Hello,

We sell radio-control and hobby-robot parts online and want our own waterproof coreless digital servo, standard size. Expect 20,000 a year.

It must give 35 kg·cm (3.43 N·m) at 7.4 V, pulling on a 25 mm arm in any direction. We also want 180° of travel and 545°/s (0.11 s per 60°). It should hold 1.16 N·m for 20 minutes in still air at 20 °C, with the case below 80 °C. Free play at the arm should stay under 1°. Supply is 5.0 to 7.4 V, through a three-way JR plug rated 3 A a contact; commands are 500 to 2500 µs pulses.

The mount is two separate rails, screwed to the servo before they go into the chassis, 42 mm apart and up to 20 mm deep, with four 4.5 mm grommets at 49.5 × 10 mm. Chassis plates fitted afterwards leave 21 mm of width. There is 33 mm below the rails' top face and 19 mm above it. The output stands on the centreline, 10.25 mm from the middle of the mount toward the lead. It has the usual 25-tooth spline, 5.9 mm across and 4 mm long, with an M3 arm screw. Keep the servo under 95 g.

Returns eat our margin. Most are water inside, leads torn in the parcel or on the bench, and arms forced past their travel. So we need IP66, a lead that takes a 20 N tug, and no harm from stalling at the end of travel. We want to open returned units with hand tools and repair them.

It sells at €49, so it must reach our warehouse for €24 or less. The maker is a small turning and milling shop with its own moulding presses. Its finest gear hob is module 0.3, and its plastics moulds are plain two-plate tools without slides.

Regards,
Purchasing

The designer's answer:

## What the arm and the plug ask for

- **Arm pull:** 3.43 N·m / 0.025 m = 137 N, in any direction.
- **Current:** the plug passes 3 A × 7.4 V = 22 W. A bought 17 × 21 mm coreless motor has 0.55 Ω and gives 2.2 mN·m/A. With 0.03 Ω in the bridge, 6 A in the winding loses 6² × 0.58 = 21 W, or 2.8 A at the plug. So I limit the motor to 6 A, which makes 13.2 mN·m.
- **Ratio:** torque needs 3.43 / (0.0132 × 0.78) = 333:1, taking 78% gear efficiency. Speed allows at most 32,000 / 91 rpm = 352:1. I have that narrow window to hit.

## Fitting 337:1 into 21 mm of width

| Choice | Taken | Alternative | Why it loses |
|---|---|---|---|
| Gear train | four spur stages | three stages | With 1 mm walls, wheels end near 18.7 mm. At module 0.3, 0.3 and 0.5 that gives 6.8 × 5.5 × 3.6 = 135:1 |
| Case | aluminium, three pieces | plastic | Heat stays beside the motor; at half the cooling area the rise doubles to about 100 K |
| Middle of the case | extruded tube | tub milled with its floor | Most of a 62 g block becomes chips |
| Gear carrier | moulded deck | milled plate | Bearing boss, hood and screw posts would be extra pieces or long milling |
| Position sensing | potentiometer on the output | magnetic sensor | No wear, but a magnet, a chip and calibration cost more |

The stages are 9:51, 11:52, 10:37 and 10:34 teeth, 337:1 in all. Modules are 0.3, 0.3, 0.4 and 0.5, since torque grows toward the output. The 17.55 mm output gear leaves 1.3 mm side walls in a 20.5 mm case.

The first and third gears share one 2 mm pin. The second gear stands almost above the motor shaft, so no pin can pass there. A hood on the deck covers the motor pinion and carries the second gear's lower bush. The second wheel is a bell that reaches down over the hood. For both middle stages to share the same two axes, the third stage is spread from 9.40 to 9.45 mm.

## Teeth and output bearings at stall

The last mesh carries 3.43 / 0.0085 = 403 N. Over a 4.15 mm face at module 0.5 that is 194 MPa, or about 680 MPa with a form factor of 3.5. I estimate 790 MPa in the pinion with its thin rim. Hardened 420 stainless yields near 1,400 MPa. The motor pinion sees only 13.2 / 1.35 = 10 N, so brass serves there.

The output runs in two 6 × 13 × 3.5 bearings 9.1 mm apart: one in the cover, and one inside the gear on a boss of the deck. The mesh puts about 100 N on the upper and 330 N on the lower. The arm's worst pull adds about 220 and 80 N. That makes about 320 N above and 410 N below, against a static rating of 440 N each. A slimmer 6 × 12 × 3 above would save 0.5 mm of height, but it would carry about 325 N against 295 N, 10% too much. With the wider one the output ends 17.4 mm above the mount, of the 19 mm allowed. This bearing goes in past the ends of the stop track and needs 6.6 mm round the axis, so the ends meet the pin at 6.8 mm.

The boss bends at 410 N × 1.85 mm / 20.4 mm³ = 37 MPa, against about 110 MPa for moist PA6-GF30 at 23 °C. The notch at its 0.2 mm neck fillet and the nylon's lower strength at 70 °C still have to be worked in.

## Ends of travel

The controller works over ±90°. A 2 mm spring pin in the output gear meets the ends of a track in the top cover at ±100°, inside the potentiometer's ±110°. An acetal coupler, tight in the gear and on the potentiometer's blade, avoids lost motion.

## Keeping water out

- **Case joints:** each has a 0.85 mm high silicone cord in a 0.68 mm rebate, squeezed 20%. The covers close metal to metal.
- **Output shaft:** an O-ring of 0.8 mm cord fills a 0.655 mm gap, an 18% squeeze.
- **Case screws:** they run inside the gasket line, so each head has its own O-ring. Their threads in the top cover are blind.
- **Lead:** a rubber relief fills the notch, and the wires are bonded into it. An inner flange passes a tug to the case, not to the solder.

## Pieces and how the shop makes them

| Piece | Material | Process | What it asks of the shape |
|---|---|---|---|
| Top, bottom cover | 6061-T6 | milled, anodised | top cover's seats all open downward, for one set-up |
| Middle case | 6063-T6 | extruded, sawn, milled, anodised | constant section, open screw channels |
| Gear deck | PA6-GF30 | injection moulded | hood and window open along the pull |
| Output gear | 420 stainless | metal injection moulded, turned, hobbed, hardened, ground | drafted spline |
| Three wheels | 420 stainless | turned, broached, hobbed; two hardened | toothed hole for the pinion |
| Three pinions | 420 stainless | turned, hobbed, hardened, ground | turned-down stub for the wheel |
| Motor pinion | C360 brass | drilled, hobbed | plain bore |
| Centre pin | 100Cr6 | headed, hardened, ground | two diameters |
| Four bushes | C360 brass | turned, reamed | knurled in plastic |
| Sensor coupler | acetal | injection moulded | straight hole |
| Gaskets; strain relief | silicone; NBR | press moulded | closed loop; way formed by a blade |
| Board | FR4 | four layers, reflowed | notched round two case screws |

Motor, potentiometer, bearings, stop pin, screws, O-rings and plug set are bought.

## Board and wires

The 1 mm board lies beside the motor, under the potentiometer. Two wires go to the motor and three to the potentiometer. The sensor wires have a turn of slack, so the board can come out. No wire crosses a moving joint. A suppressor catches braking current where the supply can't take it back.

## Assembly and repair

1. Press the gears together. Fit the hood bush, first gear, pin, motor and potentiometer to the deck.
2. Lower the deck into the middle case and screw it down. Add the output, second and third gears, then the gasket and top cover.
3. From below, fit the board, strain relief, second gasket and bottom cover. Four M2 × 32 screws close everything.

The same four screws open a return. Motor and board are bedded in silicone, which peels.

## Check against the brief

- **Torque:** 13.2 mN·m × 337 × 0.78 = 3.47 N·m at 7.4 V, a 1% margin; to be tested. At 5 V, or with a hot winding, the 3 A plug limit lowers it. Above about 45 °C in the winding, 7.4 V no longer gives 3.43 N·m. This stays open: it needs a motor of lower resistance, or the buyer's answer on whether a cold stall is enough.
- **Arm load in any direction:** at full stall the bearings carry 320 and 410 N of their 440 N static rating. With the pull at mid-spline, the upper one passes by 27% and the lower by 7%; at the spline's top the lower reaches 440 N. So the pull's height has to be settled, or a stronger bearing found; to be tested.
- **Speed:** 545°/s needs 7.05 V of back-EMF, leaving 0.6 A for friction; to be tested.
- **Travel:** met by the mechanism: the stops stand at ±100° and the potentiometer reaches ±110°. The ±90° itself is set by the controller's software.
- **Holding 1.16 N·m:** 2 A loses up to 2.9 W with a hot winding. At about 17 K/W the case settles near 70 °C; to be tested.
- **Free play:** tooth clearances give 0.23°. With shaft play I estimate 0.6°; to be tested.
- **Supply, plug, pulses:** to be tested. A 7.4 V stall draws 2.8 A with a cold winding. The controller's software, still to be written, has to read the pulses and hold the plug to 3 A at lower voltages and with a hot winding.
- **Mount and room:** met. The case is 40.5 × 20.5 mm, with 30 mm below the mounting face and 17.4 mm above. The strain relief sits more than 23 mm below that face, under the rails.
- **Output place, spline and arm screw:** met: 10.25 mm toward the lead on the centreline; 25 teeth, 5.9 mm across, 4 mm long; M3.
- **Mass:** not shown yet. I estimate 85 g, plus 4 g of wire, against 95 g; a finished servo has to be weighed.
- **IP66 and 20 N tug:** to be tested.
- **Stall at the end of travel:** not met yet, and the weakest spot. A stall against the stop would press on its pin with 3.43 / 0.0062 / cos 32° = 650 N. I estimate that this makes 1,200 MPa at the pin's seat, and 450 and 560 N on the bearings, above their 440 N. So beyond ±95° the controller drives the arm only back, never toward the stop. The stalled motor then puts 0 N on the pin, and a load that pulls outward still meets full torque. The servo isn't released for production until the controller's software does this. The track's ends are still to be tested, with the motor running on into them and with an arm forced from outside. Software can't guard an unpowered servo: an arm forced with 3.43 N·m puts the same 650 N on the pin, and up to about 600 N on the upper bearing. Before release, that bearing must be made stronger, or the stop changed so that it loads the bearing less.
- **Repair with hand tools:** met, with spare decks. A hex key opens the case, but the first gear comes out only when its pin's bush is pressed out of the deck. So decks are stocked as spares with the first gear, pin and bushes fitted. Six small screws hold the deck, motor and potentiometer together and in the case, so a screwdriver is enough; a worn first gear costs a whole deck.
- **€24:** not costed; pieces, bought parts, assembly and freight have yet to be priced. The extruded middle case, moulded deck, potentiometer and brass motor pinion serve it.
- **Maker's limits:** met; no module is under 0.3, and both plastics moulds are two-plate.

Other trade-offs: the potentiometer wears, and the moulded deck sets the centres of the fast stages, so those get 0.06 mm of backlash.

design.py (build123d, millimetres) builds the pieces and their assembly, and ends with product, the parts list, where each made piece names the folder of its shop programs. Its other words: bodies: what moves as one, the first standing still; joins: how the copies of a body hold; joints: a tree, each at 0 in the pose drawn; flexible: thin and springy; couples: gears, screws, belts and cables; cables: drawn only; order: each copy with the way it comes from, and how far; show: about six seconds of the product at work; in_place: wound, tied or threaded where it sits; yearly: how many are made in a year; spec: the ratings, loads, sizes and flows of such a product; drives: what moves each axis; tools: tool points with their payload; tolerances: datums, sizes and fits that matter, by piece. Part 1 of 2:

FILE: design.py
"""Waterproof coreless digital servo: 35 kg cm, 5.0 to 7.4 V, 180 degrees."""

import math
from collections import namedtuple

from build123d import *


# The servo's own frame: x along the case toward the cable end, z up from the base along the output shaft.
UP = (Align.CENTER, Align.CENTER, Align.MIN)
DOWN = (Align.CENTER, Align.CENTER, Align.MAX)

# Case
LENGTH, WIDTH, CORNER = 40.5, 20.5, 0.8
LID_H, SLEEVE_H, COVER_H = 2.5, 25, 12.5
JOINT_Z = LID_H + SLEEVE_H
SCREW_X, SCREW_Y = 17.5, 7.5
SCREWS = [(i * SCREW_X, j * SCREW_Y) for i in (1, -1) for j in (1, -1)]
NEST_WALL, NEST_PLAY = 1.2, 0.05  # the recesses in which deck and lid locate the case pieces
NEST_R = WIDTH / 2 - SCREW_Y - NEST_WALL
RIM, REBATE_H, CORD_W, CORD_H = 0.5, 0.68, 0.55, 0.85  # gasket rebate, and the cord that it squeezes by 20%
LEAD_IN, EDGE_BREAK = 0.3, 0.2

# Gear train, 337 : 1 in four spur stages
# The fast stages are of module 0.3, the finest hob
# The moulded deck sets the centres of the first two stages, so they have more backlash. With the play of the bores, the output has about 0.6 degrees.
# At the stall the tooth roots bear 470 MPa in the third stage and 790 in the last, thin rims counted, and at the rated torque a third of that; the steel yields at 1400.
Gear = namedtuple("Gear", "module teeth shift backlash topped", defaults=(0, None))
PRESSURE_ANGLE, SHIFT, SPREAD, TIP_CLEAR = 20, 0.45, 0.125, 0.15  # SPREAD shifts the third stage apart to the centres of the second
MOTOR_PINION, WHEEL_1 = Gear(0.3, 9, SHIFT), Gear(0.3, 51, -SHIFT, 0.06)
PINION_1, WHEEL_2 = Gear(0.3, 11, SHIFT), Gear(0.3, 52, -SHIFT, 0.06)
PINION_2, WHEEL_3 = Gear(0.4, 10, SHIFT), Gear(0.4, 37, SPREAD - SHIFT, 0.025, 15.3)  # topped to pass the collar of the output
PINION_3, WHEEL_4 = Gear(0.5, 10, SHIFT), Gear(0.5, 34, -SHIFT, 0.02)


def centres(pinion, wheel):
    return pinion.module * (pinion.teeth + wheel.teeth) / 2


def tip_d(gear):
    return gear.topped or gear.module * (gear.teeth + 2 + 2 * gear.shift)


def root_d(gear):
    return gear.module * (gear.teeth - 2.5 + 2 * gear.shift)


OUTPUT_X = 10.25
CENTRE_X = OUTPUT_X - centres(PINION_3, WHEEL_4)
OUTER_X = CENTRE_X - centres(PINION_1, WHEEL_2)
MOTOR_X = CENTRE_X - centres(MOTOR_PINION, WHEEL_1)

# Top cover, from its joint face; the ears fit a standard servo mount
EAR_SPAN, EAR_Z, EAR_T, EAR_R = 54.4, 2.5, 2.5, 1.5
MOUNT_X, MOUNT_Y, MOUNT_D, MOUNT_GAP = 49.5, 10, 4.5, 2.6
PAD_H, NOSE_D, PAD_CHAMFER_END = 1.2, 14.6, 4  # the chamfer of the pad stops short of the rings
RINGS = [(17.8, 14.7), (15, 15.3), (9.3, 15.9)]  # diameter, height
SHOULDER_CHAMFER = 0.4
NEST_H, ROOM_H, CEILING = 1.5, 7.8, 10.7  # nest of the deck, gear room, and the ceiling over the third wheel
ROOM_D = tip_d(WHEEL_4) + 2 * TIP_CLEAR
UPPER_ROOMS = [(CENTRE_X, 15.7), (OUTER_X, 6.4), (OUTPUT_X, 13.2)]  # place, diameter
SEAL_D, SEAL_H, SHAFT_HOLE, RING_ROOM_D, RING_ROOM_H = 7.3, 1, 6.2, 9, 0.15  # the ring room frees the bearing's inner ring
THREAD_H, TAP_DRILL_H = 5.2, 6.6  # M2 in the corners
STOP_R, STOP_D, STOP_L, STOP_SINK, STOP_ANGLE, TRACK_W = 6.2, 2, 4, 2, 100, 3.2  # stop pin and its track
TRACK_R = STOP_R - 0.3  # the ends of the track meet the pin outside the upper bearing's way in, and push it inward, away from the teeth
TRACK_ANGLE = STOP_ANGLE - math.degrees(math.acos((STOP_R**2 + TRACK_R**2 - (TRACK_W - STOP_D) ** 2 / 4) / (2 * STOP_R * TRACK_R)))

# Middle case, from its lower end
SLEEVE_WALL, CRADLE_D, CRADLE_WALL, CRADLE_MOUTH = 1.5, 17.3, 1.3, 9
CRADLE_STOCK = 0.3  # the cradle is extruded small, and bored true to the nest of the deck
CHANNEL_D, CHANNEL_MOUTH, POST_D, PROFILE_R = 2.4, 1.6, 5, 0.4  # open screw channels
DECK_SINK, LID_SINK, LEDGE_H, LEDGE_X = 2.8, 1, 7, -4
DECK_SCREW_X, DECK_SCREW_Y, PORT_W, PORT_THREAD_H, PORT_DRILL_H = 6.2, 7, 3.2, 4, 5  # two ribs take the M1.6 screws of the deck
DECK_SCREWS = [(DECK_SCREW_X, side * DECK_SCREW_Y) for side in (1, -1)]
PORT_CLEAR, PORT_CLEAR_W, PORT_CLEAR_L = 2, 8, 17.2  # the ribs end above the parts of the board
NOTCH_W, NOTCH_H = 5.4, 3.6

# Bottom cover, from its outer face
LID_CHAMFER = 0.3
SPIGOT_H, SPIGOT_WALL, LID_FLOOR, LID_POCKET_R = 0.8, 1, 1.3, 7.5
HEAD_SEAT_D, SCREW_HOLE = 4, 2.2
RING_SEAT_D, RING_SEAT_H, SPIGOT_GAP = 3.2, 0.4, 7

# Bought parts inside
# Two open 686 ball bearings in the gearbox's grease, each of 440 N static rating.
# The stall torque puts 100 N on the upper and 330 N on the lower; taken at the end of the arm, in its worst direction, 320 and 410 N.
Bearing = namedtuple("Bearing", "bore outside width ring")
UPPER_BEARING, LOWER_BEARING, RING_EDGE = Bearing(6, 13, 3.5, 1), Bearing(6, 13, 3.5, 1), 0.15
RING_PRESS, SHAFT_FLOAT = 0.01, 0.1  # the outer rings are light press fits; the end float keeps the case screws from clamping the balls
UPPER_SEAT, JOURNAL_D = UPPER_BEARING.outside - RING_PRESS, UPPER_BEARING.bore - 0.01  # g6, a slip fit: the cover goes on and off without loading the balls
LOWER_SEAT, BOSS_D = LOWER_BEARING.outside - RING_PRESS, LOWER_BEARING.bore + RING_PRESS  # the boss bears its ring all round
MOTOR_D, MOTOR_L, MOTOR_SHAFT, MOTOR_SHAFT_L = 17, 21, 1.5, 4.4
KNURL_RIDGES, KNURL_H = 10, 0.05  # on the motor shaft
MOTOR_NOSE_D, MOTOR_NOSE_H, MOTOR_SCREW_Y, MOTOR_FLANGE = 5, 1, 5.5, 3
MOTOR_TAG_X, MOTOR_TAG_Y, MOTOR_TAG_L = 2, 5, 1.6
CAN_WALL, CUP_WALL, AIR_GAP, END_CAP = 1, 0.9, 0.25, 2.5
POT_W, POT_H, POT_BUSH_D, POT_BUSH_H, POT_SHAFT, POT_SHAFT_L = 9.6, 5, 4.5, 1.5, 2.5, 10.6
POT_BLADE, POT_BLADE_L, POT_SCREW_Y, POT_EAR_Z, POT_EAR_T = 1.5, 3, 6.8, 2.5, 0.8
POT_TAG_X, POT_TAG_PITCH, POT_TAG_L = 4.2, 2.5, 1.5
SHAFT_RING, SCREW_RING = (6, 0.8), (2, 0.5)  # bore, cord
CASE_SCREW_L, HEAD_D, HEAD_H, HEX_KEY = 32, 3.8, 1.3, 1.3
MOTOR_SCREW_L, DECK_SCREW_L, POT_SCREW_L = 5, 6, 5

# Gear deck, from its underside
# It is screwed to the middle case, and its rims end 0.2 under the roof of the cover's nest, so the case always closes on its gasket, metal to metal.
DECK_T, DECK_RIM_H, DECK_RIM_W, DECK_RIM_X, DECK_CORNER = 2.8, 1.3, 1.2, 10, 4.2
DECK_Z = JOINT_Z - DECK_SINK
DECK_PRESS, DECK_RELIEF, DECK_LEAD_IN = 0.04, 0.2, 0.4  # eight pads are a push fit in both nests, and bring the cover's seats in line with the deck's
SIDE_PAD_X, SIDE_PAD_L, END_PAD_Y, END_PAD_L = 12.5, 5, 4, 3
HOOD_D, HOOD_H, HOOD_DRAFT, HOOD_ROOM_D, HOOD_ROOM_H = 6.8, 8.3, 3, 4.2, 4.7
WINDOW_X = CENTRE_X - tip_d(WHEEL_1) / 2 - 0.3
BOSS_SHOULDER_D, BOSS_SHOULDER_H, BOSS_FLAT, BOSS_HOLE = 8, 4.3, 2, 2.7  # the boss bends at 30 MPa at the stall torque, 37 with the arm's worst pull
RIB_T, RIB_H, RIB_SPAN, BOSS_FOOT_R, BOSS_NECK_R = 2, 1.2, 14, 0.15, 0.2
POT_POST_D, POT_PILOT, SMALL_SCREW_HOLE, DRAFT = 3.6, 1.35, 1.8, 1
SPRUE_X, SPRUE_D = 3.5, 2.4  # the stub of the sprue hangs free under the deck, away from the pads and the gasket

# Pin, bushes and gear blanks
BORE, PIN_D = 2, 1.98  # H7 on e7, for pin and journals; the pinions' bores are reamed before air hardening, not honed after it
BUSH_D, BUSH_L, BUSH_SEAT_H, PRESS, STUB_PRESS, KNURL = 4, 2.2, 2, 0.02, 0.025, 0.04  # the bushes in the deck are larger by their knurl
DECK_BUSH_D, DECK_BUSH_L = 5, DECK_T + BUSH_L - BUSH_SEAT_H
# The foot of the centre pin is pressed into the deck bush, which takes a share of its bending: about 750 MPa at the stall, in bearing steel of 60 HRC.
FOOT_D, FOOT_L, CENTRE_PIN_L = BORE + 0.01, DECK_T, 15.3
COVER_SEATS = [(OUTPUT_X, UPPER_SEAT, UPPER_BEARING.width, EDGE_BREAK / 2), *[(x, BUSH_D, BUSH_SEAT_H, LEAD_IN) for x in (CENTRE_X, OUTER_X)]]  # place, diameter, depth, lead-in
END_PLAY, PROUD = 0.05, 0.1  # each pinion stands proud of its wheel as the thrust face
WHEEL_1_T, WHEEL_2_T, WHEEL_3_T, WHEEL_4_T = 1, 1.2, 2.6, 4.15
BELL_D, BELL_H, BELL_BORE, BELL_ROOF = 10.4, 5.85, 7.5, 1.6
JOURNAL_L, JOURNAL_R, MOUTH = 2, 0.15, 0.15  # the second pinion is cut on its own shaft; MOUTH is the lead-in of a gear's hole
MOTOR_PINION_L, MOTOR_PINION_BORE = 2.2, MOTOR_SHAFT
Pinion = namedtuple("Pinion", "gear length stub_d stub_l pilot")  # the stub is the turned-down end, ground after hardening, that goes into the wheel, whose hole is broached from the pilot
HARD_HOLE_BAND = [-0.01, 0.016]  # the hole of a wheel that is hardened after broaching scatters more than H7
FIRST = Pinion(PINION_1, 2.85, 3.5, WHEEL_1_T + PROUD, 3)
SECOND = Pinion(PINION_2, 4.7, 4.4, BELL_ROOF + PROUD, 3.6)
THIRD = Pinion(PINION_3, 7.3, 5, WHEEL_3_T + PROUD, 4.4)
FIRST_Z = DECK_Z + DECK_BUSH_L + END_PLAY
SECOND_Z = DECK_Z + HOOD_H + BUSH_L - BUSH_SEAT_H + END_PLAY
THIRD_Z = FIRST_Z + FIRST.length + END_PLAY + THIRD.length  # its upper end: it stands pinion down

# Output gear, from the face of its hub; the spline is the standard 25T, 5.9, with an M3 arm screw
OUTPUT_Z = DECK_Z + BOSS_SHOULDER_H + SHAFT_FLOAT
SPLINE_TEETH, SPLINE_D, SPLINE_ROOT, SPLINE_L, SPLINE_CHAMFER = 25, 5.9, 5.3, 4, 0.4
SPLINE_CREST, SPLINE_DRAFT = 3, 0.5  # degrees
ARM_THREAD_H, ARM_DRILL_H, DRILL_POINT = 6.5, 8.2, 140
OUTPUT_L = JOINT_Z + RINGS[-1][1] + SPLINE_L - OUTPUT_Z
HUB_D, HUB_H, COLLAR_D = 15, 1.8, 6.4
COLLAR_H = JOINT_Z + CEILING - OUTPUT_Z
RELIEF_D, RELIEF_H = 9.5, 0.3  # over the lower bearing's inner ring, clear of the stop pin's hole

# Sensor coupler: an acetal insert that is tight in the output gear and on the potentiometer's blade, so the sensor has no lost motion
COUPLER_L, COUPLER_W, COUPLER_R, COUPLER_H, COUPLER_PRESS = 4.6, 3.4, 1, 2.6, 0.06
COUPLER_Z = LOWER_BEARING.width + RELIEF_H  # in the output gear

# Board, about the servo's axes
BOARD_X0, BOARD_T, BOARD_PLAY, BOARD_NOTCH_R = -0.7, 1, 0.1, 1.5
BOARD_X1, BOARD_W = LENGTH / 2 - NEST_WALL - BOARD_PLAY, WIDTH - 2 * (NEST_WALL + BOARD_PLAY)
BOARD_Z = LID_H + LEDGE_H - BOARD_T
LEAD_PADS = [(14.2, y) for y in (2.2, 0, -2.2)]  # signal, plus, ground
MOTOR_PADS = [(1.4, y) for y in (7.5, -7.5)]
POT_PADS = [(17.3, y) for y in (2, 0, -2)]
POWER_HOLE, SENSE_HOLE = 1, 0.6

# Strain relief, about the lead where it leaves the case
WIRE_D, MOTOR_WIRE_D, POT_WIRE_D = 1.3, 1, 0.7
LOOP_X, LOOP_Z, LOOP_R, LOOP_PITCH, LOOP_SHIFT = 16.1, 14.5, 2.2, 2.2, 1.1  # slack of the sensor wires
LEAD_Z = LID_H + NOTCH_H / 2
COLLAR, COLLAR_T, RELIEF_L = (6.8, 4.4), 1.3, 5
RELIEF_ROOT, RELIEF_TIP, RELIEF_R = (6.3, 4), (5.5, 3), 0.6
# The lead is bonded into the way with cyanoacrylate, so a tug goes by the flange into the case, not to the board
FLANGE_T, SQUEEZE, WAY_D = 1, 0.15, 1.1  # the notch squeezes the neck on each side, and its way grips the wires

# JR socket, three ways at 2.54 for 0.64 square pins, from its cable end
PITCH, SOCKET_L, SOCKET_W, SOCKET_T, GRIP_L, GRIP_W, SOCKET_KEY = 2.54, 15, 7.9, 2.7, 4.8, 8.4, 0.6
WAY, PIN_MOUTH, FRONT_WALL, WINDOW_Y, WINDOW_L, LATCH_L = 1.7, 1, 0.8, 8.4, 1.9, 4
CONTACT_BOX, CONTACT_L, CRIMP_L = 5.6, 12, 3.5
SOCKET_AT, SOCKET_TURN = (49.1, -8.9, 0), 4
TIE_D = 1.4


def case_outline(inset=0.0, z=0.0):
    """The plan of the case, or of a recess inside it whose corners are centred on the screws."""
    with BuildSketch(Plane.XY.offset(z)) as outline:
        RectangleRounded(LENGTH - 2 * inset, WIDTH - 2 * inset, NEST_R + NEST_WALL - inset if inset else CORNER)
    return outline.sketch


def toothed(gear, z=0.0, outside=None):
    """Involute teeth with one tooth on +x, topped at the diameter outside."""
    angle, pitch_r = math.radians(PRESSURE_ANGLE), gear.module * gear.teeth / 2
    base_r, root_r, tip_r = pitch_r * math.cos(angle), root_d(gear) / 2, (outside or tip_d(gear)) / 2
    thickness = gear.module * (math.pi / 2 + 2 * gear.shift * math.tan(angle)) - gear.backlash

    def flank(r, side):
        roll = math.acos(min(base_r / r, 1))
        half = thickness / 2 / pitch_r + math.tan(angle) - angle - math.tan(roll) + roll
        return (r * math.cos(half), side * r * math.sin(half))

    start = max(base_r, root_r)
    radii = [start + (tip_r - start) * f for f in (0, 0.15, 0.4, 0.7, 1)]
    with BuildSketch() as tooth:
        with BuildLine():
            for side in (1, -1):
                Spline([flank(r, side) for r in radii])
            ThreePointArc(flank(tip_r, 1), (tip_r, 0), flank(tip_r, -1))
            Polyline(flank(start, 1), flank(0.9 * root_r, 1), flank(0.9 * root_r, -1), flank(start, -1))
        make_face()
    with BuildSketch(Plane.XY.offset(z)) as teeth:
        Circle(root_r)
        with PolarLocations(0, gear.teeth):
            add(tooth.sketch)
    return teeth.sketch


def stub_hole(pinion, z=0.0):
    """The broached hole of a wheel: a press fit on the ground tips of its pinion's stub teeth, close on their flanks, and clear of their roots."""
    with BuildSketch(Plane.XY.offset(z)) as hole:
        add(toothed(pinion.gear, 0, pinion.stub_d - STUB_PRESS))
        Circle(pinion.pilot / 2)
    return hole.sketch


def ridges(diameter, count, height, z=0.0):
    """The section of a straight knurl on a round shaft."""
    with BuildSketch(Plane.XY.offset(z)) as section:
        with PolarLocations(diameter / 2 - height, count):
            RegularPolygon(2 * height, 4)
    return section.sketch


def turned(points):
    """A half section of (radius, height) points, to be revolved about z."""
    with BuildSketch(Plane.XZ) as section:
        with BuildLine():
            Polyline(points, close=True)
        make_face()
    return section.sketch


def pad_edge(short=0.0):
    """The flanks and the nose of the raised pad, clockwise, less the length short at each end; an arc is its end, its centre and its sense."""
    big, small = RINGS[0][0] / 2, NOSE_D / 2
    sine = (big - small) / (2 * OUTPUT_X)
    cosine = math.sqrt(1 - sine**2)
    ring_x, ring_y = OUTPUT_X - big * sine - short * cosine, big * cosine - short * sine
    nose_x, nose_y = -OUTPUT_X - small * sine, small * cosine
    return [(ring_x, -ring_y), (nose_x, -nose_y), (nose_x, nose_y, -OUTPUT_X, 0, False), (ring_x, ring_y)]


def pad_outline(z=0.0):
    a, b, c, d = (p[:2] for p in pad_edge())
    with BuildSketch(Plane.XY.offset(z)) as pad:
        with BuildLine():
            Line(a, b)
            ThreePointArc(b, (-OUTPUT_X - NOSE_D / 2, 0), c)
            Line(c, d)
            ThreePointArc(d, (OUTPUT_X + RINGS[0][0] / 2, 0), a)
        make_face()
    return pad.sketch


def gear_room(z=0.0):
    with BuildSketch(Plane.XY.offset(z)) as room:
        with Locations(((OUTPUT_X + MOTOR_X) / 2, 0)):
            SlotCenterToCenter(OUTPUT_X - MOTOR_X, ROOM_D)
    return room.sketch


def stop_track(z=0.0):
    with BuildSketch(Plane.XY.offset(z)) as track:
        with BuildLine(mode=Mode.PRIVATE) as path:
            CenterArc((OUTPUT_X, 0), TRACK_R, -TRACK_ANGLE, 2 * TRACK_ANGLE)
        SlotArc(path.edge(), TRACK_W)
    return track.sketch


def make_top_cover():
    with BuildPart() as cover:
        extrude(case_outline(), COVER_H)
        chamfer(cover.edges().group_by(Axis.Z)[-1], SHOULDER_CHAMFER)
        # mounting ears, each with two holes that are open to its end
        with BuildSketch(Plane.XY.offset(EAR_Z)):
            RectangleRounded(EAR_SPAN, WIDTH, EAR_R)
            with GridLocations(MOUNT_X, MOUNT_Y, 2, 2):
                Circle(MOUNT_D / 2, mode=Mode.SUBTRACT)
            with GridLocations(EAR_SPAN, MOUNT_Y, 2, 2):
                Rectangle(EAR_SPAN - MOUNT_X, MOUNT_GAP, mode=Mode.SUBTRACT)
        extrude(amount=EAR_T)
        # pad, and stepped rings round the output
        extrude(pad_outline(COVER_H), PAD_H)
        chamfer(cover.edges().group_by(Axis.Z)[-1], EDGE_BREAK)
        with BuildSketch(Plane.XY.offset(COVER_H)):
            add(pad_outline())
            with Locations((pad_edge(PAD_CHAMFER_END)[0][0], 0)):
                Rectangle(LENGTH, WIDTH, align=(Align.MAX, Align.CENTER), mode=Mode.SUBTRACT)
        extrude(amount=PAD_H)
        for diameter, height in RINGS:
            with Locations((OUTPUT_X, 0, COVER_H)):
                Cylinder(diameter / 2, height - COVER_H, align=UP)
            chamfer(cover.edges().group_by(Axis.Z)[-1], EDGE_BREAK)
        # nest for the deck, gear room and stop track
        extrude(case_outline(NEST_WALL), NEST_H, mode=Mode.SUBTRACT)
        extrude(gear_room(), ROOM_H, mode=Mode.SUBTRACT)
        extrude(stop_track(), CEILING, mode=Mode.SUBTRACT)
        for x, diameter in UPPER_ROOMS:
            with Locations((x, 0)):
                Cylinder(diameter / 2, CEILING, align=UP, mode=Mode.SUBTRACT)
        # seats of the upper bearing, the shaft ring and the pin bushes
        for x, diameter, depth, lead_in in COVER_SEATS:
            with Locations((x, 0, CEILING)):
                Cylinder(diameter / 2, depth, align=UP, mode=Mode.SUBTRACT)
                Cone(diameter / 2 + lead_in, diameter / 2, lead_in, align=UP, mode=Mode.SUBTRACT)
        with Locations((OUTPUT_X, 0, CEILING + UPPER_BEARING.width)):
            Cylinder(RING_ROOM_D / 2, RING_ROOM_H, align=UP, mode=Mode.SUBTRACT)
            Cylinder(SEAL_D / 2, SEAL_H, align=UP, mode=Mode.SUBTRACT)
            Cylinder(SHAFT_HOLE / 2, COVER_H, align=UP, mode=Mode.SUBTRACT)
        # M2 threads of the case screws
        with Locations(*[(x, y, NEST_H) for x, y in SCREWS]):
            Cylinder(1, THREAD_H, align=UP, mode=Mode.SUBTRACT)
            Cylinder(0.8, TAP_DRILL_H, align=UP, mode=Mode.SUBTRACT)
    return cover.part


def sleeve_profile():
    """The extruded section: motor cradle, electronics room, two screw ribs and four open screw channels."""
    inside_l, inside_w = LENGTH - 2 * SLEEVE_WALL, WIDTH - 2 * SLEEVE_WALL
    with BuildSketch() as voids:
        with Locations((MOTOR_X, 0)):
            Rectangle(inside_l / 2 - MOTOR_X, inside_w, align=(Align.MIN, Align.CENTER))
            Circle(CRADLE_D / 2 + CRADLE_WALL, mode=Mode.SUBTRACT)
        with Locations((SCREW_X, SCREW_Y), (SCREW_X, -SCREW_Y)):
            Circle(POST_D / 2, mode=Mode.SUBTRACT)
        with Locations(*[(x, y + math.copysign(PORT_W / 2, y)) for x, y in DECK_SCREWS]):
            Rectangle(PORT_W, 2 * PORT_W, mode=Mode.SUBTRACT)
        fillet(voids.vertices(), 2 * PROFILE_R)
        with Locations((MOTOR_X, 0)):
            Circle(CRADLE_D / 2 - CRADLE_STOCK)
            Rectangle(inside_l / 2 + MOTOR_X, CRADLE_MOUTH, align=(Align.MAX, Align.CENTER))
        with Locations(*SCREWS):
            Circle(CHANNEL_D / 2)
        for side in (1, -1):
            with Locations((SCREW_X, side * SCREW_Y)):
                Rectangle(POST_D / 2 + PROFILE_R, CHANNEL_MOUTH, rotation=side * 45, align=(Align.MAX, Align.CENTER))
        with Locations((-inside_l / 2, 0)):
            Rectangle(CHANNEL_MOUTH, 2 * SCREW_Y, align=(Align.MIN, Align.CENTER))
    with BuildSketch() as profile:
        add(case_outline())
        add(voids.sketch, mode=Mode.SUBTRACT)
    return profile.sketch


def board_room():
    with BuildSketch() as room:
        with Locations((LEDGE_X, 0)):
            RectangleRounded(LENGTH / 2 - NEST_WALL - LEDGE_X, WIDTH - 2 * NEST_WALL, NEST_R, align=(Align.MIN, Align.CENTER))
    return room.sketch


def make_middle_case():
    with BuildPart() as sleeve:
        extrude(sleeve_profile(), SLEEVE_H)
        # a gasket rebate and a nest at each end, and the ledge of the board
        extrude(case_outline(RIM, SLEEVE_H), -REBATE_H, mode=Mode.SUBTRACT)
        extrude(case_outline(NEST_WALL, SLEEVE_H), -DECK_SINK, mode=Mode.SUBTRACT)
        extrude(case_outline(RIM), REBATE_H, mode=Mode.SUBTRACT)
        extrude(case_outline(NEST_WALL), LID_SINK, mode=Mode.SUBTRACT)
        extrude(board_room(), LEDGE_H, mode=Mode.SUBTRACT)
        # motor cradle with its lead-in, and the screw ribs
        with Locations((MOTOR_X, 0, SLEEVE_H - DECK_SINK)):
            Cylinder(CRADLE_D / 2, SLEEVE_H, align=DOWN, mode=Mode.SUBTRACT)
            Cone(CRADLE_D / 2, CRADLE_D / 2 + LEAD_IN, LEAD_IN, align=DOWN, mode=Mode.SUBTRACT)
        with Locations(*[(x, y, SLEEVE_H - DECK_SINK) for x, y in DECK_SCREWS]):
            Cylinder(0.8, PORT_THREAD_H, align=DOWN, mode=Mode.SUBTRACT)
            Cylinder(0.625, PORT_DRILL_H, align=DOWN, mode=Mode.SUBTRACT)
        with BuildSketch():
            with Locations((DECK_SCREW_X, 0)):
                SlotOverall(PORT_CLEAR_L, PORT_CLEAR_W, rotation=90)
        extrude(amount=LEDGE_H + PORT_CLEAR, mode=Mode.SUBTRACT)
        # cable notch
        with Locations((LENGTH / 2, 0)):
            Box(4 * NEST_WALL, NOTCH_W, NOTCH_H, align=UP, mode=Mode.SUBTRACT)
    return sleeve.part


def lid_pocket(z=0.0):
    inset = NEST_WALL + NEST_PLAY + SPIGOT_WALL
    with BuildSketch(Plane.XY.offset(z)) as pocket:
        RectangleRounded(LENGTH - 2 * inset, WIDTH - 2 * inset, LID_POCKET_R)
    return pocket.sketch


def make_bottom_cover():
    with BuildPart() as lid:
        extrude(case_outline(), LID_H)
        chamfer(lid.edges().group_by(Axis.Z)[0], LID_CHAMFER)
        # spigot, hollowed for the motor's tags, and cut away for the strain relief at both ends, so that the cover fits either way round
        extrude(case_outline(NEST_WALL + NEST_PLAY, LID_H), SPIGOT_H)
        chamfer(lid.edges().group_by(Axis.Z)[-1], LEAD_IN)
        extrude(lid_pocket(LID_FLOOR), LID_H, mode=Mode.SUBTRACT)
        with Locations((0, 0, LID_H)):
            Box(LENGTH, SPIGOT_GAP, SPIGOT_H, align=UP, mode=Mode.SUBTRACT)
        # flush screw heads, each over an O-ring
        with Locations(*SCREWS):
            Cylinder(HEAD_SEAT_D / 2, HEAD_H, align=UP, mode=Mode.SUBTRACT)
            Cylinder(RING_SEAT_D / 2, HEAD_H + RING_SEAT_H, align=UP, mode=Mode.SUBTRACT)
            Cylinder(SCREW_HOLE / 2, LID_H + SPIGOT_H, align=UP, mode=Mode.SUBTRACT)
    return lid.part


def drafted(diameter, height, angle=DRAFT):
    """Bottom radius, top radius and height of a round feature with draft."""
    return diameter / 2, diameter / 2 - height * math.tan(math.radians(angle)), height


def hood_room():
    """The room of the motor pinion and the hood's window to the first wheel; both are open downward."""
    with BuildPart() as room:
        with Locations((OUTER_X, 0)):
            Cylinder(HOOD_D / 2, DECK_T, align=UP)
        with Locations((OUTER_X, 0, DECK_T)):
            Cone(*drafted(HOOD_D, HOOD_ROOM_H - DECK_T, HOOD_DRAFT), align=UP)
        split(bisect_by=Plane((WINDOW_X, 0, 0), z_dir=(1, 0, -math.tan(math.radians(DRAFT)))), keep=Keep.TOP)
        with Locations((MOTOR_X, 0)):
            Cone(*drafted(HOOD_ROOM_D, HOOD_ROOM_H), align=UP)
    return room.part


def make_gear_deck():
    boss_h, inset, rim_h = BOSS_SHOULDER_H + LOWER_BEARING.width, NEST_WALL - DECK_PRESS / 2, DECK_T + DECK_RIM_H
    with BuildPart() as deck:
        # the outline, with a lead-in to each nest, is relieved between its pads
        extrude(case_outline(inset), rim_h)
        chamfer(deck.edges().filter_by(Plane.XY), DECK_LEAD_IN)
        with BuildSketch():
            Rectangle(LENGTH, WIDTH)
            add(case_outline(inset + DECK_RELIEF), mode=Mode.SUBTRACT)
            with GridLocations(2 * SIDE_PAD_X, 0, 2, 1):
                Rectangle(SIDE_PAD_L, WIDTH, mode=Mode.SUBTRACT)
            with GridLocations(0, 2 * END_PAD_Y, 1, 2):
                Rectangle(LENGTH, END_PAD_L, mode=Mode.SUBTRACT)
        extrude(amount=rim_h, mode=Mode.SUBTRACT)
        # a rim at each end locates the top cover
        with BuildSketch(Plane.XY.offset(DECK_T)):
            Rectangle(LENGTH - 2 * (NEST_WALL + DECK_RIM_W), WIDTH - 2 * (NEST_WALL + DECK_RIM_W))
            with Locations(*SCREWS):
                Circle(DECK_CORNER / 2, mode=Mode.SUBTRACT)
            Rectangle(2 * DECK_RIM_X, WIDTH)
        extrude(amount=DECK_RIM_H, mode=Mode.SUBTRACT)
        # hood over the motor pinion, which carries the lower bush of the second gear
        with Locations((OUTER_X, 0, DECK_T)):
            Cone(*drafted(HOOD_D, HOOD_H - DECK_T, HOOD_DRAFT), align=UP)
        add(hood_room(), mode=Mode.SUBTRACT)
        with Locations((OUTER_X, 0, HOOD_H)):
            Cylinder(BUSH_D / 2, BUSH_SEAT_H, align=DOWN, mode=Mode.SUBTRACT)
            Cone(BUSH_D / 2, BUSH_D / 2 + LEAD_IN, LEAD_IN, align=DOWN, mode=Mode.SUBTRACT)
        # seat and screw holes of the motor, and the deck's own screw holes
        with Locations((MOTOR_X, 0)):
            Cylinder((MOTOR_NOSE_D + NEST_PLAY) / 2, MOTOR_NOSE_H + PROUD, align=UP, mode=Mode.SUBTRACT)
        with Locations((MOTOR_X, MOTOR_SCREW_Y), (MOTOR_X, -MOTOR_SCREW_Y), *DECK_SCREWS):
            Cylinder(SMALL_SCREW_HOLE / 2, DECK_T, align=UP, mode=Mode.SUBTRACT)
        # seat of the deck bush, which comes from below
        with Locations((CENTRE_X, 0)):
            Cylinder(DECK_BUSH_D / 2, DECK_T, align=UP, mode=Mode.SUBTRACT)
            Cone(DECK_BUSH_D / 2 + EDGE_BREAK, DECK_BUSH_D / 2, EDGE_BREAK, align=UP, mode=Mode.SUBTRACT)
        # boss of the lower bearing; its shoulder and ribs leave room for the first wheel
        with Locations((OUTPUT_X, 0, DECK_T)):
            Cylinder(BOSS_D / 2, boss_h - DECK_T, align=UP)
        chamfer(deck.edges().filter_by_position(Axis.Z, boss_h - 0.01, boss_h + 0.01), LEAD_IN)
        fillet(deck.edges().filter_by(GeomType.CIRCLE).filter_by_position(Axis.Z, DECK_T - 0.01, DECK_T + 0.01).sort_by_distance((OUTPUT_X, 0, DECK_T))[0], BOSS_FOOT_R)
        with BuildPart(mode=Mode.PRIVATE) as shoulder:
            with Locations((OUTPUT_X, 0, DECK_T)):
                Cylinder(BOSS_SHOULDER_D / 2, BOSS_SHOULDER_H - DECK_T, align=UP)
                Cylinder(BOSS_D / 2, boss_h - DECK_T - 2 * LEAD_IN, align=UP)
            fillet(shoulder.edges().filter_by_position(Axis.Z, BOSS_SHOULDER_H - 0.01, BOSS_SHOULDER_H + 0.01).filter_by(GeomType.CIRCLE).sort_by(SortBy.RADIUS)[0], BOSS_NECK_R)
            split(bisect_by=Plane.YZ.offset(OUTPUT_X - BOSS_FLAT))
        add(shoulder.part)
        with BuildSketch(Plane.XY.offset(DECK_T)):
            with Locations((OUTPUT_X, 0)):
                SlotOverall(RIB_SPAN, RIB_T, rotation=90)
                SlotCenterPoint((RIB_SPAN / 4, 0), (RIB_SPAN / 2 - RIB_T / 2, 0), RIB_T)
        extrude(amount=RIB_H)
        # seat, shaft hole and screw posts of the potentiometer
        with Locations((OUTPUT_X, 0)):
            Cylinder((POT_BUSH_D + NEST_PLAY) / 2, POT_BUSH_H + PROUD, align=UP, mode=Mode.SUBTRACT)
            Cylinder(BOSS_HOLE / 2, boss_h, align=UP, mode=Mode.SUBTRACT)
        with Locations((OUTPUT_X, POT_SCREW_Y, -POT_EAR_Z), (OUTPUT_X, -POT_SCREW_Y, -POT_EAR_Z)):
            Cylinder(POT_POST_D / 2, POT_EAR_Z, align=UP)
            Cylinder(POT_PILOT / 2, POT_SCREW_L, align=UP, mode=Mode.SUBTRACT)
        # stub of the sprue, cut off level with the posts
        with Locations(Pos(SPRUE_X, 0) * Rot(180, 0, 0)):
            Cone(*drafted(SPRUE_D, POT_EAR_Z), align=UP)
        # the corners are open round the case screws
        with BuildSketch():
            with GridLocations(2 * SCREW_X + SCREW_HOLE, 2 * SCREW_Y + SCREW_HOLE, 2, 2):
                RectangleRounded(2 * SCREW_HOLE, 2 * SCREW_HOLE, SCREW_HOLE / 2)
        extrude(amount=rim_h, mode=Mode.SUBTRACT)
    return deck.part


def spline(length):
    """The V teeth of the spline, from its foot, with the draft that lets them leave their mould."""
    step = 360 / SPLINE_TEETH
    corners = [(SPLINE_ROOT / 2, -step / 2), (SPLINE_D / 2, -SPLINE_CREST / 2), (SPLINE_D / 2, SPLINE_CREST / 2)]
    with BuildPart() as teeth:
        for z in (0, length):
            less = z * math.tan(math.radians(SPLINE_DRAFT))
            with BuildSketch(Plane.XY.offset(OUTPUT_L - SPLINE_L + z)):
                Polygon(*[Vector(r - less, 0).rotate(Axis.Z, k * step + a) for k in range(SPLINE_TEETH) for r, a in corners], align=None)
        loft(ruled=True)
    return teeth.part


def coupler_pocket():
    """In the output gear, with its lead-in."""
    with BuildPart() as pocket:
        for z, wider in ((0, 2 * EDGE_BREAK), (EDGE_BREAK, 0), (COUPLER_H, 0)):
            with BuildSketch(Plane.XY.offset(COUPLER_Z + z)):
                RectangleRounded(COUPLER_L + wider, COUPLER_W + wider, COUPLER_R + wider / 2)
        loft(ruled=True)
    return pocket.part


def make_output_gear():
    journal_r, seat_r, spline_z = JOURNAL_D / 2, LOWER_SEAT / 2, OUTPUT_L - SPLINE_L
    with BuildPart() as gear:
        # spline
        add(spline(SPLINE_L))
        revolve(turned([(SPLINE_D / 2 - SPLINE_CHAMFER, OUTPUT_L), (SPLINE_D / 2 + SPLINE_CHAMFER, OUTPUT_L), (SPLINE_D / 2 + SPLINE_CHAMFER, OUTPUT_L - 2 * SPLINE_CHAMFER)]), Axis.Z, mode=Mode.SUBTRACT)
        # hub, wheel, collar and journal
        Cylinder(HUB_D / 2, HUB_H, align=UP)
        extrude(toothed(WHEEL_4, HUB_H), WHEEL_4_T)
        Cylinder(COLLAR_D / 2, COLLAR_H, align=UP)
        revolve(turned([(0, COLLAR_H), (journal_r, COLLAR_H), (journal_r, spline_z - LEAD_IN), (SPLINE_D / 2 + 0.01, spline_z), (0, spline_z)]), Axis.Z)
        # seat of the lower bearing, pocket of the sensor coupler and the stop pin's hole
        Cylinder(seat_r, LOWER_BEARING.width, align=UP, mode=Mode.SUBTRACT)
        Cone(seat_r + LEAD_IN, seat_r, LEAD_IN, align=UP, mode=Mode.SUBTRACT)
        Cylinder(RELIEF_D / 2, COUPLER_Z, align=UP, mode=Mode.SUBTRACT)
        add(coupler_pocket(), mode=Mode.SUBTRACT)
        with Locations((STOP_R, 0, HUB_H + WHEEL_4_T)):
            Cylinder(STOP_D / 2, STOP_SINK, align=DOWN, mode=Mode.SUBTRACT)
        # M3 for the arm screw
        with Locations((0, 0, OUTPUT_L)):
            CounterSinkHole(1.5, 1.5 + EDGE_BREAK, ARM_THREAD_H, 90)
            Hole(1.25, ARM_DRILL_H)
        with Locations((0, 0, OUTPUT_L - ARM_DRILL_H)):
            Cone(0, 1.25, 1.25 / math.tan(math.radians(DRILL_POINT / 2)), align=DOWN, mode=Mode.SUBTRACT)
    return gear.part


def blade(z=0.0, wider=0.0):
    """The section of the potentiometer's flat end."""
    with BuildSketch(Plane.XY.offset(z)) as section:
        Circle((POT_SHAFT + wider) / 2)
        Rectangle(2 * POT_SHAFT, POT_BLADE + wider, mode=Mode.INTERSECT)
    return section.sketch


def make_sensor_coupler():
    with BuildPart() as coupler:
        with BuildSketch():
            RectangleRounded(COUPLER_L + COUPLER_PRESS, COUPLER_W + COUPLER_PRESS, COUPLER_R + COUPLER_PRESS / 2)
        extrude(amount=COUPLER_H)
        chamfer(coupler.edges().group_by(Axis.Z)[-1], LEAD_IN)
        extrude(blade(0, -COUPLER_PRESS), COUPLER_H, mode=Mode.SUBTRACT)
        chamfer(coupler.faces().sort_by(Axis.Z)[0].inner_wires()[0].edges(), LEAD_IN)
    return coupler.part


def stub_teeth(pinion):
    """A pinion whose lower end is turned down to stub teeth, with a lead-in."""
    with BuildPart() as part:
        extrude(toothed(pinion.gear), pinion.length)
        stub_r, clear_r = pinion.stub_d / 2, tip_d(pinion.gear)
        revolve(turned([(stub_r - EDGE_BREAK, 0), (clear_r, 0), (clear_r, pinion.stub_l), (stub_r, pinion.stub_l), (stub_r, EDGE_BREAK)]), Axis.Z, mode=Mode.SUBTRACT)
    return part.part


def bored_pinion(pinion, pin_enters):
    """It runs on the centre pin; the end at which the pin enters has a lead-in."""
    with BuildPart() as part:
        add(stub_teeth(pinion))
        with Locations(pin_enters):
            CounterSinkHole(BORE / 2, BORE / 2 + MOUTH, pinion.length, 90)
    return part.part


def stub_mouth(pinion, z):
    """The lead-in of a wheel's broached hole."""
    outer, inner = pinion.stub_d / 2 + MOUTH, pinion.pilot / 2
    return turned([(0, z), (outer, z), (inner, z - outer + inner), (0, z - outer + inner)])


def flat_wheel(gear, thickness, pinion):
    with BuildPart() as wheel:
        extrude(toothed(gear), thickness)
        extrude(stub_hole(pinion), thickness, mode=Mode.SUBTRACT)
        revolve(stub_mouth(pinion, thickness), Axis.Z, mode=Mode.SUBTRACT)
    return wheel.part


def make_first_pinion():
    return bored_pinion(FIRST, Rot(180, 0, 0))


def make_second_pinion():  # solid, with a journal at each end
    with BuildPart() as pinion:
        with Locations((0, 0, -JOURNAL_L)):
            add(pin(PIN_D, SECOND.length + 2 * JOURNAL_L))
        add(stub_teeth(SECOND))
        fillet(pinion.edges().filter_by(GeomType.CIRCLE).filter_by(lambda e: abs(e.radius - PIN_D / 2) < 0.001).filter_by_position(Axis.Z, -0.01, SECOND.length + 0.01), JOURNAL_R)
    return pinion.part


def make_third_pinion():
    return bored_pinion(THIRD, Pos(0, 0, THIRD.length))


def make_first_wheel():
    return flat_wheel(WHEEL_1, WHEEL_1_T, FIRST)


def make_second_wheel():  # a bell that reaches down over the hood
    with BuildPart() as wheel:
        Cylinder(BELL_D / 2, BELL_H, align=UP)
        chamfer(wheel.edges().group_by(Axis.Z)[-1], LEAD_IN)
        extrude(toothed(WHEEL_2), WHEEL_2_T)
        Cylinder(BELL_BORE / 2, BELL_H - BELL_ROOF, align=UP, mode=Mode.SUBTRACT)
        extrude(stub_hole(SECOND), BELL_H, mode=Mode.SUBTRACT)
        revolve(stub_mouth(SECOND, BELL_H), Axis.Z, mode=Mode.SUBTRACT)
    return wheel.part


def make_third_wheel():
    return flat_wheel(WHEEL_3, WHEEL_3_T, THIRD)


def make_motor_pinion():
    with BuildPart() as pinion:
        extrude(toothed(MOTOR_PINION), MOTOR_PINION_L)
        Cylinder(MOTOR_PINION_BORE / 2, MOTOR_PINION_L, align=UP, mode=Mode.SUBTRACT)
    return pinion.part


def pin(diameter, length):
    with BuildPart() as part:
        Cylinder(diameter / 2, length, align=UP)
        chamfer(part.edges().filter_by(GeomType.CIRCLE), LEAD_IN)
    return part.part


def make_centre_pin():
    with BuildPart() as centre:
        add(pin(FOOT_D, CENTRE_PIN_L))
        with BuildSketch(Plane.XY.offset(FOOT_L)):
            Circle(FOOT_D)
            Circle(PIN_D / 2, mode=Mode.SUBTRACT)
        extrude(amount=CENTRE_PIN_L, mode=Mode.SUBTRACT)
    return centre.part


def make_stop_pin():  # its coils are drawn as one tube, closed to the size of its hole
    with BuildPart() as stop:
        add(pin(STOP_D + PRESS, STOP_L))
        Cylinder(STOP_D / 4, STOP_L, align=UP, mode=Mode.SUBTRACT)
    return stop.part


def pin_bush(outside, length):
    """Its thrust face is up; both ends have a lead-in."""
    with BuildPart() as bush:
        Cylinder(outside / 2, length, align=UP)
        chamfer(bush.edges().filter_by(GeomType.CIRCLE), EDGE_BREAK)
        with Locations((0, 0, length)):
            CounterSinkHole(BORE / 2, BORE / 2 + EDGE_BREAK, length, 90)
    return bush.part


def make_cover_bush():
    return pin_bush(BUSH_D + PRESS, BUSH_L)


def make_hood_bush():  # straight-knurled, to hold in plastic
    return pin_bush(BUSH_D + KNURL, BUSH_L)


def make_deck_bush():  # straight-knurled, to hold in plastic
    return pin_bush(DECK_BUSH_D + KNURL, DECK_BUSH_L)


def make_case_gasket():
    path = case_outline((RIM + NEST_WALL) / 2).wire()
    with BuildPart() as gasket:
        with BuildSketch(Plane(path @ 0, x_dir=(0, 0, 1), z_dir=path % 0)):
            RectangleRounded(CORD_H, CORD_W, CORD_W / 2 - 0.05)
        sweep(path=path)
    return gasket.part


def lead_way(x):
    """The passage of the flat lead: three wires and the webs between them."""
    with BuildSketch(Plane.YZ.offset(x)) as way:
        with GridLocations(WIRE_D, 0, 3, 1):
            Circle(WAY_D / 2)
        Rectangle(2 * WIRE_D, WIRE_D / 2)
    return way.sketch


def make_strain_relief():
    inner = -NEST_WALL - FLANGE_T
    with BuildPart() as relief:
        # collar and tapered nose
        with BuildSketch(Plane.YZ):
            RectangleRounded(*COLLAR, RELIEF_R)
        extrude(amount=COLLAR_T)
        for x, size in ((COLLAR_T, RELIEF_ROOT), (RELIEF_L, RELIEF_TIP)):
            with BuildSketch(Plane.YZ.offset(x)):
                RectangleRounded(*size, RELIEF_R)
        loft()
        # neck, squeezed in the notch, and inner flange
        with Locations((0, 0, -NOTCH_H / 2)):
            Box(NEST_WALL, NOTCH_W + 2 * SQUEEZE, NOTCH_H + 2 * SQUEEZE, align=(Align.MAX, Align.CENTER, Align.MIN))
        with Locations((inner, 0, -NOTCH_H / 2)):
            Box(FLANGE_T, COLLAR[0], (NOTCH_H + COLLAR[1]) / 2, align=(Align.MIN, Align.CENTER, Align.MIN))
        # the gasket rebate runs on across its underside
        with Locations((-RIM, 0, -NOTCH_H / 2)):
            Box(NEST_WALL - RIM, COLLAR[0], REBATE_H, align=(Align.MAX, Align.CENTER, Align.MIN), mode=Mode.SUBTRACT)
        extrude(lead_way(inner), RELIEF_L - inner, mode=Mode.SUBTRACT)
    return relief.part


def board_outline():
    with BuildSketch() as outline:
        with Locations((BOARD_X0, 0)):
            Rectangle(BOARD_X1 - BOARD_X0, BOARD_W, align=(Align.MIN, Align.CENTER))
        with Locations(*[(SCREW_X + BOARD_NOTCH_R, side * (SCREW_Y + BOARD_NOTCH_R)) for side in (1, -1)]):
            RectangleRounded(4 * BOARD_NOTCH_R, 4 * BOARD_NOTCH_R, BOARD_NOTCH_R, mode=Mode.SUBTRACT)
    return outline.sketch


def make_board():
    with BuildPart() as board:
        extrude(board_outline(), BOARD_T)
        with Locations(*LEAD_PADS, *MOTOR_PADS):
            Hole(POWER_HOLE / 2)
        with Locations(*POT_PADS):
            Hole(SENSE_HOLE / 2)
    return board.part


def make_motor_stator():  # can, flange, central magnet and brush cap; the face is at z = 0
    inside_r, floor = MOTOR_D / 2 - CAN_WALL, END_CAP - MOTOR_L
    magnet_r, magnet_end = inside_r - CUP_WALL - 2 * AIR_GAP, floor + 2
    with BuildPart() as can:
        Cylinder(MOTOR_D / 2, MOTOR_L, align=DOWN)
        chamfer(can.edges().filter_by(GeomType.CIRCLE), LEAD_IN)
        Cylinder(MOTOR_NOSE_D / 2, MOTOR_NOSE_H, align=UP)
        chamfer(can.edges().group_by(Axis.Z)[-1], EDGE_BREAK)
        room = [(0, floor), (inside_r, floor), (inside_r, -MOTOR_FLANGE - 0.5), (magnet_r, -MOTOR_FLANGE - 0.5), (magnet_r, magnet_end), (0, magnet_end)]
        revolve(turned(room), Axis.Z, mode=Mode.SUBTRACT)
        with Locations((0, 0, MOTOR_NOSE_H)):
            Hole(MOTOR_SHAFT / 2 + 0.02, MOTOR_L)
        with GridLocations(0, 2 * MOTOR_SCREW_Y, 1, 2):
            Cylinder(0.8, MOTOR_FLANGE, align=DOWN, mode=Mode.SUBTRACT)
        with Locations(*[(MOTOR_TAG_X, side * MOTOR_TAG_Y, -MOTOR_L) for side in (1, -1)]):
            Box(0.3, 1.5, MOTOR_TAG_L, align=DOWN)
    return can.part


def make_motor_rotor():  # shaft, commutator plate and self-supporting copper cup
    cup_r, plate, mouth = MOTOR_D / 2 - CAN_WALL - AIR_GAP, END_CAP - MOTOR_L + 0.5, -MOTOR_FLANGE - 1
    with BuildPart() as rotor:
        revolve(turned([(0, plate), (cup_r, plate), (cup_r, mouth), (cup_r - CUP_WALL, mouth), (cup_r - CUP_WALL, plate + 1), (0, plate + 1)]), Axis.Z)
        with Locations((0, 0, MOTOR_SHAFT_L)):
            Cylinder(MOTOR_SHAFT / 2, MOTOR_SHAFT_L + MOTOR_L - 1.05, align=DOWN)
            Cylinder((MOTOR_SHAFT + PRESS) / 2, MOTOR_PINION_L, align=DOWN)
        chamfer(rotor.edges().group_by(Axis.Z)[-1], EDGE_BREAK)
        extrude(ridges(MOTOR_SHAFT, KNURL_RIDGES, KNURL_H, MOTOR_SHAFT_L - MOTOR_PINION_L), MOTOR_PINION_L - LEAD_IN)
    return rotor.part


def make_potentiometer_body():  # the face is at z = 0
    with BuildPart() as body:
        with BuildSketch():
            RectangleRounded(POT_W, POT_W, 1)
        extrude(amount=-POT_H)
        Cylinder(POT_BUSH_D / 2, POT_BUSH_H, align=UP)
        chamfer(body.edges().group_by(Axis.Z)[-1], LEAD_IN)
        with BuildSketch(Plane.XY.offset(-POT_EAR_Z)):
            SlotCenterToCenter(2 * POT_SCREW_Y, POT_POST_D, rotation=90)
            with GridLocations(0, 2 * POT_SCREW_Y, 1, 2):
                Circle(0.95, mode=Mode.SUBTRACT)
        extrude(amount=-POT_EAR_T)
        with Locations((POT_TAG_X, 0, -POT_H)):
            with GridLocations(0, POT_TAG_PITCH, 1, 3):
                Box(0.3, 1, POT_TAG_L, align=DOWN)
        with Locations((0, 0, POT_BUSH_H)):
            Hole(POT_SHAFT / 2 + 0.02, POT_BUSH_H + 2)
        with Locations((0, 0, -1.95)):
            Cylinder(3.8, 1.3, align=DOWN, mode=Mode.SUBTRACT)
    return body.part


def make_potentiometer_shaft():  # wiper disc and flat-ended shaft
    with BuildPart() as shaft:
        with Locations((0, 0, -2)):
            Cylinder(3.5, 1.2, align=DOWN)
            Cylinder(POT_SHAFT / 2, POT_SHAFT_L + 2, align=UP)
        with Locations(*[(0, side * (POT_BLADE + POT_SHAFT) / 2, POT_SHAFT_L) for side in (1, -1)]):
            Box(POT_SHAFT, POT_SHAFT, POT_BLADE_L, align=DOWN, mode=Mode.SUBTRACT)
        chamfer(shaft.edges().group_by(Axis.Z)[-1].filter_by(GeomType.LINE), LEAD_IN)
    return shaft.part


def inner_ring(bearing):
    with BuildPart() as ring:
        Cylinder(bearing.bore / 2 + bearing.ring, bearing.width, align=UP)
        Hole(bearing.bore / 2)
        chamfer(ring.edges().filter_by(GeomType.CIRCLE).group_by(SortBy.RADIUS)[0], RING_EDGE)
    return ring.part


def outer_ring(bearing):
    """With the balls and their cage, which lie a little below its faces."""
    cage_r, land_r, outer_r, width = bearing.bore / 2 + bearing.ring + 0.03, bearing.outside / 2 - bearing.ring, bearing.outside / 2, bearing.width
    with BuildPart() as ring:
        revolve(turned([(cage_r, LEAD_IN), (land_r, LEAD_IN), (land_r, 0), (outer_r, 0), (outer_r, width), (land_r, width), (land_r, width - LEAD_IN), (cage_r, width - LEAD_IN)]), Axis.Z)
        chamfer(ring.edges().filter_by(GeomType.CIRCLE).group_by(SortBy.RADIUS)[-1], RING_EDGE)
    return ring.part


def make_upper_bearing_inner():
    return inner_ring(UPPER_BEARING)


def make_upper_bearing_outer():
    return outer_ring(UPPER_BEARING)


def make_lower_bearing_inner():
    return inner_ring(LOWER_BEARING)


def make_lower_bearing_outer():
    return outer_ring(LOWER_BEARING)


def o_ring(bore, cord):
    with BuildPart() as ring:
        Torus((bore + cord) / 2, cord / 2)
    return ring.part


def make_shaft_ring():
    return o_ring(*SHAFT_RING)


def make_screw_ring():
    return o_ring(*SCREW_RING)


def make_case_screw():
    with BuildPart() as screw:
        Cylinder(HEAD_D / 2, HEAD_H, align=UP)
        chamfer(screw.edges().group_by(Axis.Z)[-1], EDGE_BREAK)
        Cylinder(1, CASE_SCREW_L, align=DOWN)
        chamfer(screw.edges().group_by(Axis.Z)[0], EDGE_BREAK)
        with BuildSketch(Plane.XY.offset(HEAD_H)):
            RegularPolygon(HEX_KEY / 2, 6, major_radius=False)
        extrude(amount=-1, mode=Mode.SUBTRACT)
    return screw.part


def pan_screw(diameter, length, head_h, point):
    with BuildPart() as screw:
        Cylinder(1.6, head_h, align=UP)
        fillet(screw.edges().group_by(Axis.Z)[-1], 0.6)
        Cylinder(diameter / 2, length - point, align=DOWN)
        with Locations((0, 0, -length)):
            Cone(max(diameter / 2 - point, 0.15), diameter / 2, point, align=UP)
        with Locations((0, 0, head_h)):
            Box(1.7, 0.4, 0.7, align=DOWN, mode=Mode.SUBTRACT)
            Box(0.4, 1.7, 0.7, align=DOWN, mode=Mode.SUBTRACT)
    return screw.part


def make_motor_screw():
    return pan_screw(1.6, MOTOR_SCREW_L, 1.3, 0.2)

def make_deck_screw():
    return pan_screw(1.6, DECK_SCREW_L, 1.3, 0.2)


def make_sensor_screw():
    return pan_screw(1.7, POT_SCREW_L, 1.4, 1.35)


def make_socket_housing():
    along = (Align.CENTER, Align.MIN, Align.CENTER)
    with BuildPart() as housing:
        with Locations((0, 0, SOCKET_T / 2)):
            Box(SOCKET_W, SOCKET_L, SOCKET_T, align=along)
            chamfer(housing.edges().filter_by(Axis.Y).group_by(Axis.Z)[-1], SOCKET_KEY)  # keys it in the receiver
            Box(GRIP_W, GRIP_L, SOCKET_T, align=along)
            with GridLocations(PITCH, 0, 3, 1):
                Box(WAY, SOCKET_L - FRONT_WALL, WAY, align=along, mode=Mode.SUBTRACT)
                Box(PIN_MOUTH, SOCKET_L, PIN_MOUTH, align=along, mode=Mode.SUBTRACT)
        # a window over each contact, and behind it a latch tongue
        with BuildSketch(Plane.XY.offset(SOCKET_T)):
            with Locations((0, WINDOW_Y)):
                with GridLocations(PITCH, 0, 3, 1):
                    Rectangle(WAY, WINDOW_L + LATCH_L)
                    Rectangle(WAY - 0.5, LATCH_L, align=(Align.CENTER, Align.MAX), mode=Mode.SUBTRACT)
            with Locations((0, WINDOW_Y + WINDOW_L)):
                Rectangle(SOCKET_W, LATCH_L, align=(Align.CENTER, Align.MIN), mode=Mode.SUBTRACT)
        extrude(amount=-SOCKET_T / 2, mode=Mode.SUBTRACT)
    return housing.part


def make_socket_contact():  # its mouth is at y = 0
    back, side = (Align.CENTER, Align.MAX, Align.CENTER), WAY - 0.1
    with BuildPart() as contact:
        Box(side, CONTACT_BOX, side, align=back)
        Box(0.7, CONTACT_BOX, 0.7, align=back, mode=Mode.SUBTRACT)
        with Locations((0, -CONTACT_BOX, 0.2 - side / 2)):
            Box(1, CONTACT_L - CONTACT_BOX - CRIMP_L, 0.4, align=back)
        with BuildSketch(Plane.XZ.offset(CONTACT_L - CRIMP_L)):
            Rectangle(side, side)
            Circle(WIRE_D / 2, mode=Mode.SUBTRACT)
        extrude(amount=CRIMP_L)
        # the lance stands in the housing's window
        with Locations((0, WINDOW_Y + WINDOW_L - SOCKET_L + FRONT_WALL - 0.1, side / 2)):
            Box(1.2, WINDOW_L - 0.2, 0.4, align=(Align.CENTER, Align.MAX, Align.MIN))
    return contact.part


# The twist tie, about the middle of the hank: from its long tail, once round the hank, into the twisted end
TIE_AT = (49.7, -30.5, 0)
TIE_PATH = [(5.4, 8, 2.4), (5.2, 4.5, 2.5), (4.7, 1.6, 2.7), (3.4, 0.5, 4.6), (1.6, 0.1, 5.8), (-1.6, -0.6, 5.9), (-3.8, -1, 4.9), (-3.6, -1.1, 2.2),
            (-1.8, -1, 0.95), (2, -1, 0.85), (4.2, -0.8, 0.9), (5.9, 0.6, 0.9), (6.6, 2.6, 1), (6.5, 3.6, 2.3)]


def make_twist_tie():
    with BuildPart() as tie:
        with BuildLine() as path:
            Spline(TIE_PATH)
        with BuildSketch(Plane(path.line @ 0, z_dir=path.line % 0)):
            Circle(TIE_D / 2)
        sweep()
    return tie.part


SERVO = Pos(0, 0, WIDTH / 2) * Rot(90, 0, 0)
SOCKET = Pos(SOCKET_AT) * Rot(0, 0, SOCKET_TURN)
FLIP = Rot(180, 0, 0)


def at(x, y, z, turn=0):
    return SERVO * Pos(x, y, z) * Rot(0, 0, turn)


def point(x, y, z):
    return list(at(x, y, z).position)


def way(x, y, z):
    return [x, -z, y]


def meshed(pinion, wheel, wheel_turn, toward):
    """The turn of a pinion whose teeth lie in the gaps of a wheel; toward is the way from wheel to pinion."""
    return (toward + 180 + (180 - (wheel_turn - toward) * wheel.teeth) / pinion.teeth) % (360 / pinion.teeth)


THIRD_TURN = meshed(PINION_3, WHEEL_4, 0, 180)
SECOND_TURN = meshed(PINION_2, WHEEL_3, THIRD_TURN, 180)
FIRST_TURN = meshed(PINION_1, WHEEL_2, SECOND_TURN, 0)
MOTOR_TURN = meshed(MOTOR_PINION, WHEEL_1, FIRST_TURN, 180)

if __name__ == "__main__":
    bush, gasket, contact = make_cover_bush(), make_case_gasket(), make_socket_contact()
    case_screw, screw_ring, motor_screw, deck_screw, sensor_screw = make_case_screw(), make_screw_ring(), make_motor_screw(), make_deck_screw(), make_sensor_screw()
    assembly = Compound(children=[
        at(0, 0, LID_H) * make_middle_case(),  # Middle case-1
        at(0, 0, JOINT_Z) * make_top_cover(),  # Top cover-1
        at(0, 0, 0) * make_bottom_cover(),  # Bottom cover-1
        at(0, 0, DECK_Z) * make_gear_deck(),  # Gear deck-1
        *[at(x, y, DECK_Z + DECK_T) * deck_screw for x, y in DECK_SCREWS],  # Deck screw
        *[at(0, 0, z) * gasket for z in (JOINT_Z - REBATE_H / 2, LID_H + REBATE_H / 2)],  # Case gasket
        *[at(x, y, HEAD_H) * FLIP * case_screw for x, y in SCREWS],  # Case screw
        *[at(x, y, HEAD_H + RING_SEAT_H / 2) * screw_ring for x, y in SCREWS],  # Screw ring
        at(MOTOR_X, 0, DECK_Z) * make_motor_stator(),  # Motor stator-1
        at(MOTOR_X, 0, DECK_Z) * make_motor_rotor(),  # Motor rotor-1
        *[at(MOTOR_X, side * MOTOR_SCREW_Y, DECK_Z + DECK_T) * motor_screw for side in (1, -1)],  # Motor screw
        at(MOTOR_X, 0, DECK_Z + MOTOR_SHAFT_L - MOTOR_PINION_L, MOTOR_TURN) * make_motor_pinion(),  # Motor pinion-1
        at(CENTRE_X, 0, DECK_Z) * make_deck_bush(),  # Deck bush-1
        at(OUTER_X, 0, DECK_Z + HOOD_H - BUSH_SEAT_H) * make_hood_bush(),  # Hood bush-1
        *[at(x, 0, JOINT_Z + CEILING + BUSH_SEAT_H) * FLIP * bush for x in (CENTRE_X, OUTER_X)],  # Cover bush
        at(CENTRE_X, 0, DECK_Z) * make_centre_pin(),  # Centre pin-1
        at(CENTRE_X, 0, FIRST_Z, FIRST_TURN) * make_first_pinion(),  # First pinion-1
        at(CENTRE_X, 0, FIRST_Z + PROUD, FIRST_TURN) * make_first_wheel(),  # First wheel-1
        at(OUTER_X, 0, SECOND_Z, SECOND_TURN) * make_second_pinion(),  # Second pinion-1
        at(OUTER_X, 0, SECOND_Z + SECOND.stub_l - BELL_H, SECOND_TURN) * make_second_wheel(),  # Second wheel-1
        at(CENTRE_X, 0, THIRD_Z, THIRD_TURN) * FLIP * make_third_pinion(),  # Third pinion-1
        at(CENTRE_X, 0, THIRD_Z - PROUD, THIRD_TURN) * FLIP * make_third_wheel(),  # Third wheel-1
        at(OUTPUT_X, 0, OUTPUT_Z) * make_output_gear(),  # Output gear-1
        at(OUTPUT_X + STOP_R, 0, OUTPUT_Z + HUB_H + WHEEL_4_T - STOP_SINK) * make_stop_pin(),  # Stop pin-1
        at(OUTPUT_X, 0, OUTPUT_Z + COUPLER_Z) * make_sensor_coupler(),  # Sensor coupler-1
        at(OUTPUT_X, 0, OUTPUT_Z) * make_lower_bearing_inner(),  # Lower bearing inner-1
        at(OUTPUT_X, 0, OUTPUT_Z) * make_lower_bearing_outer(),  # Lower bearing outer-1
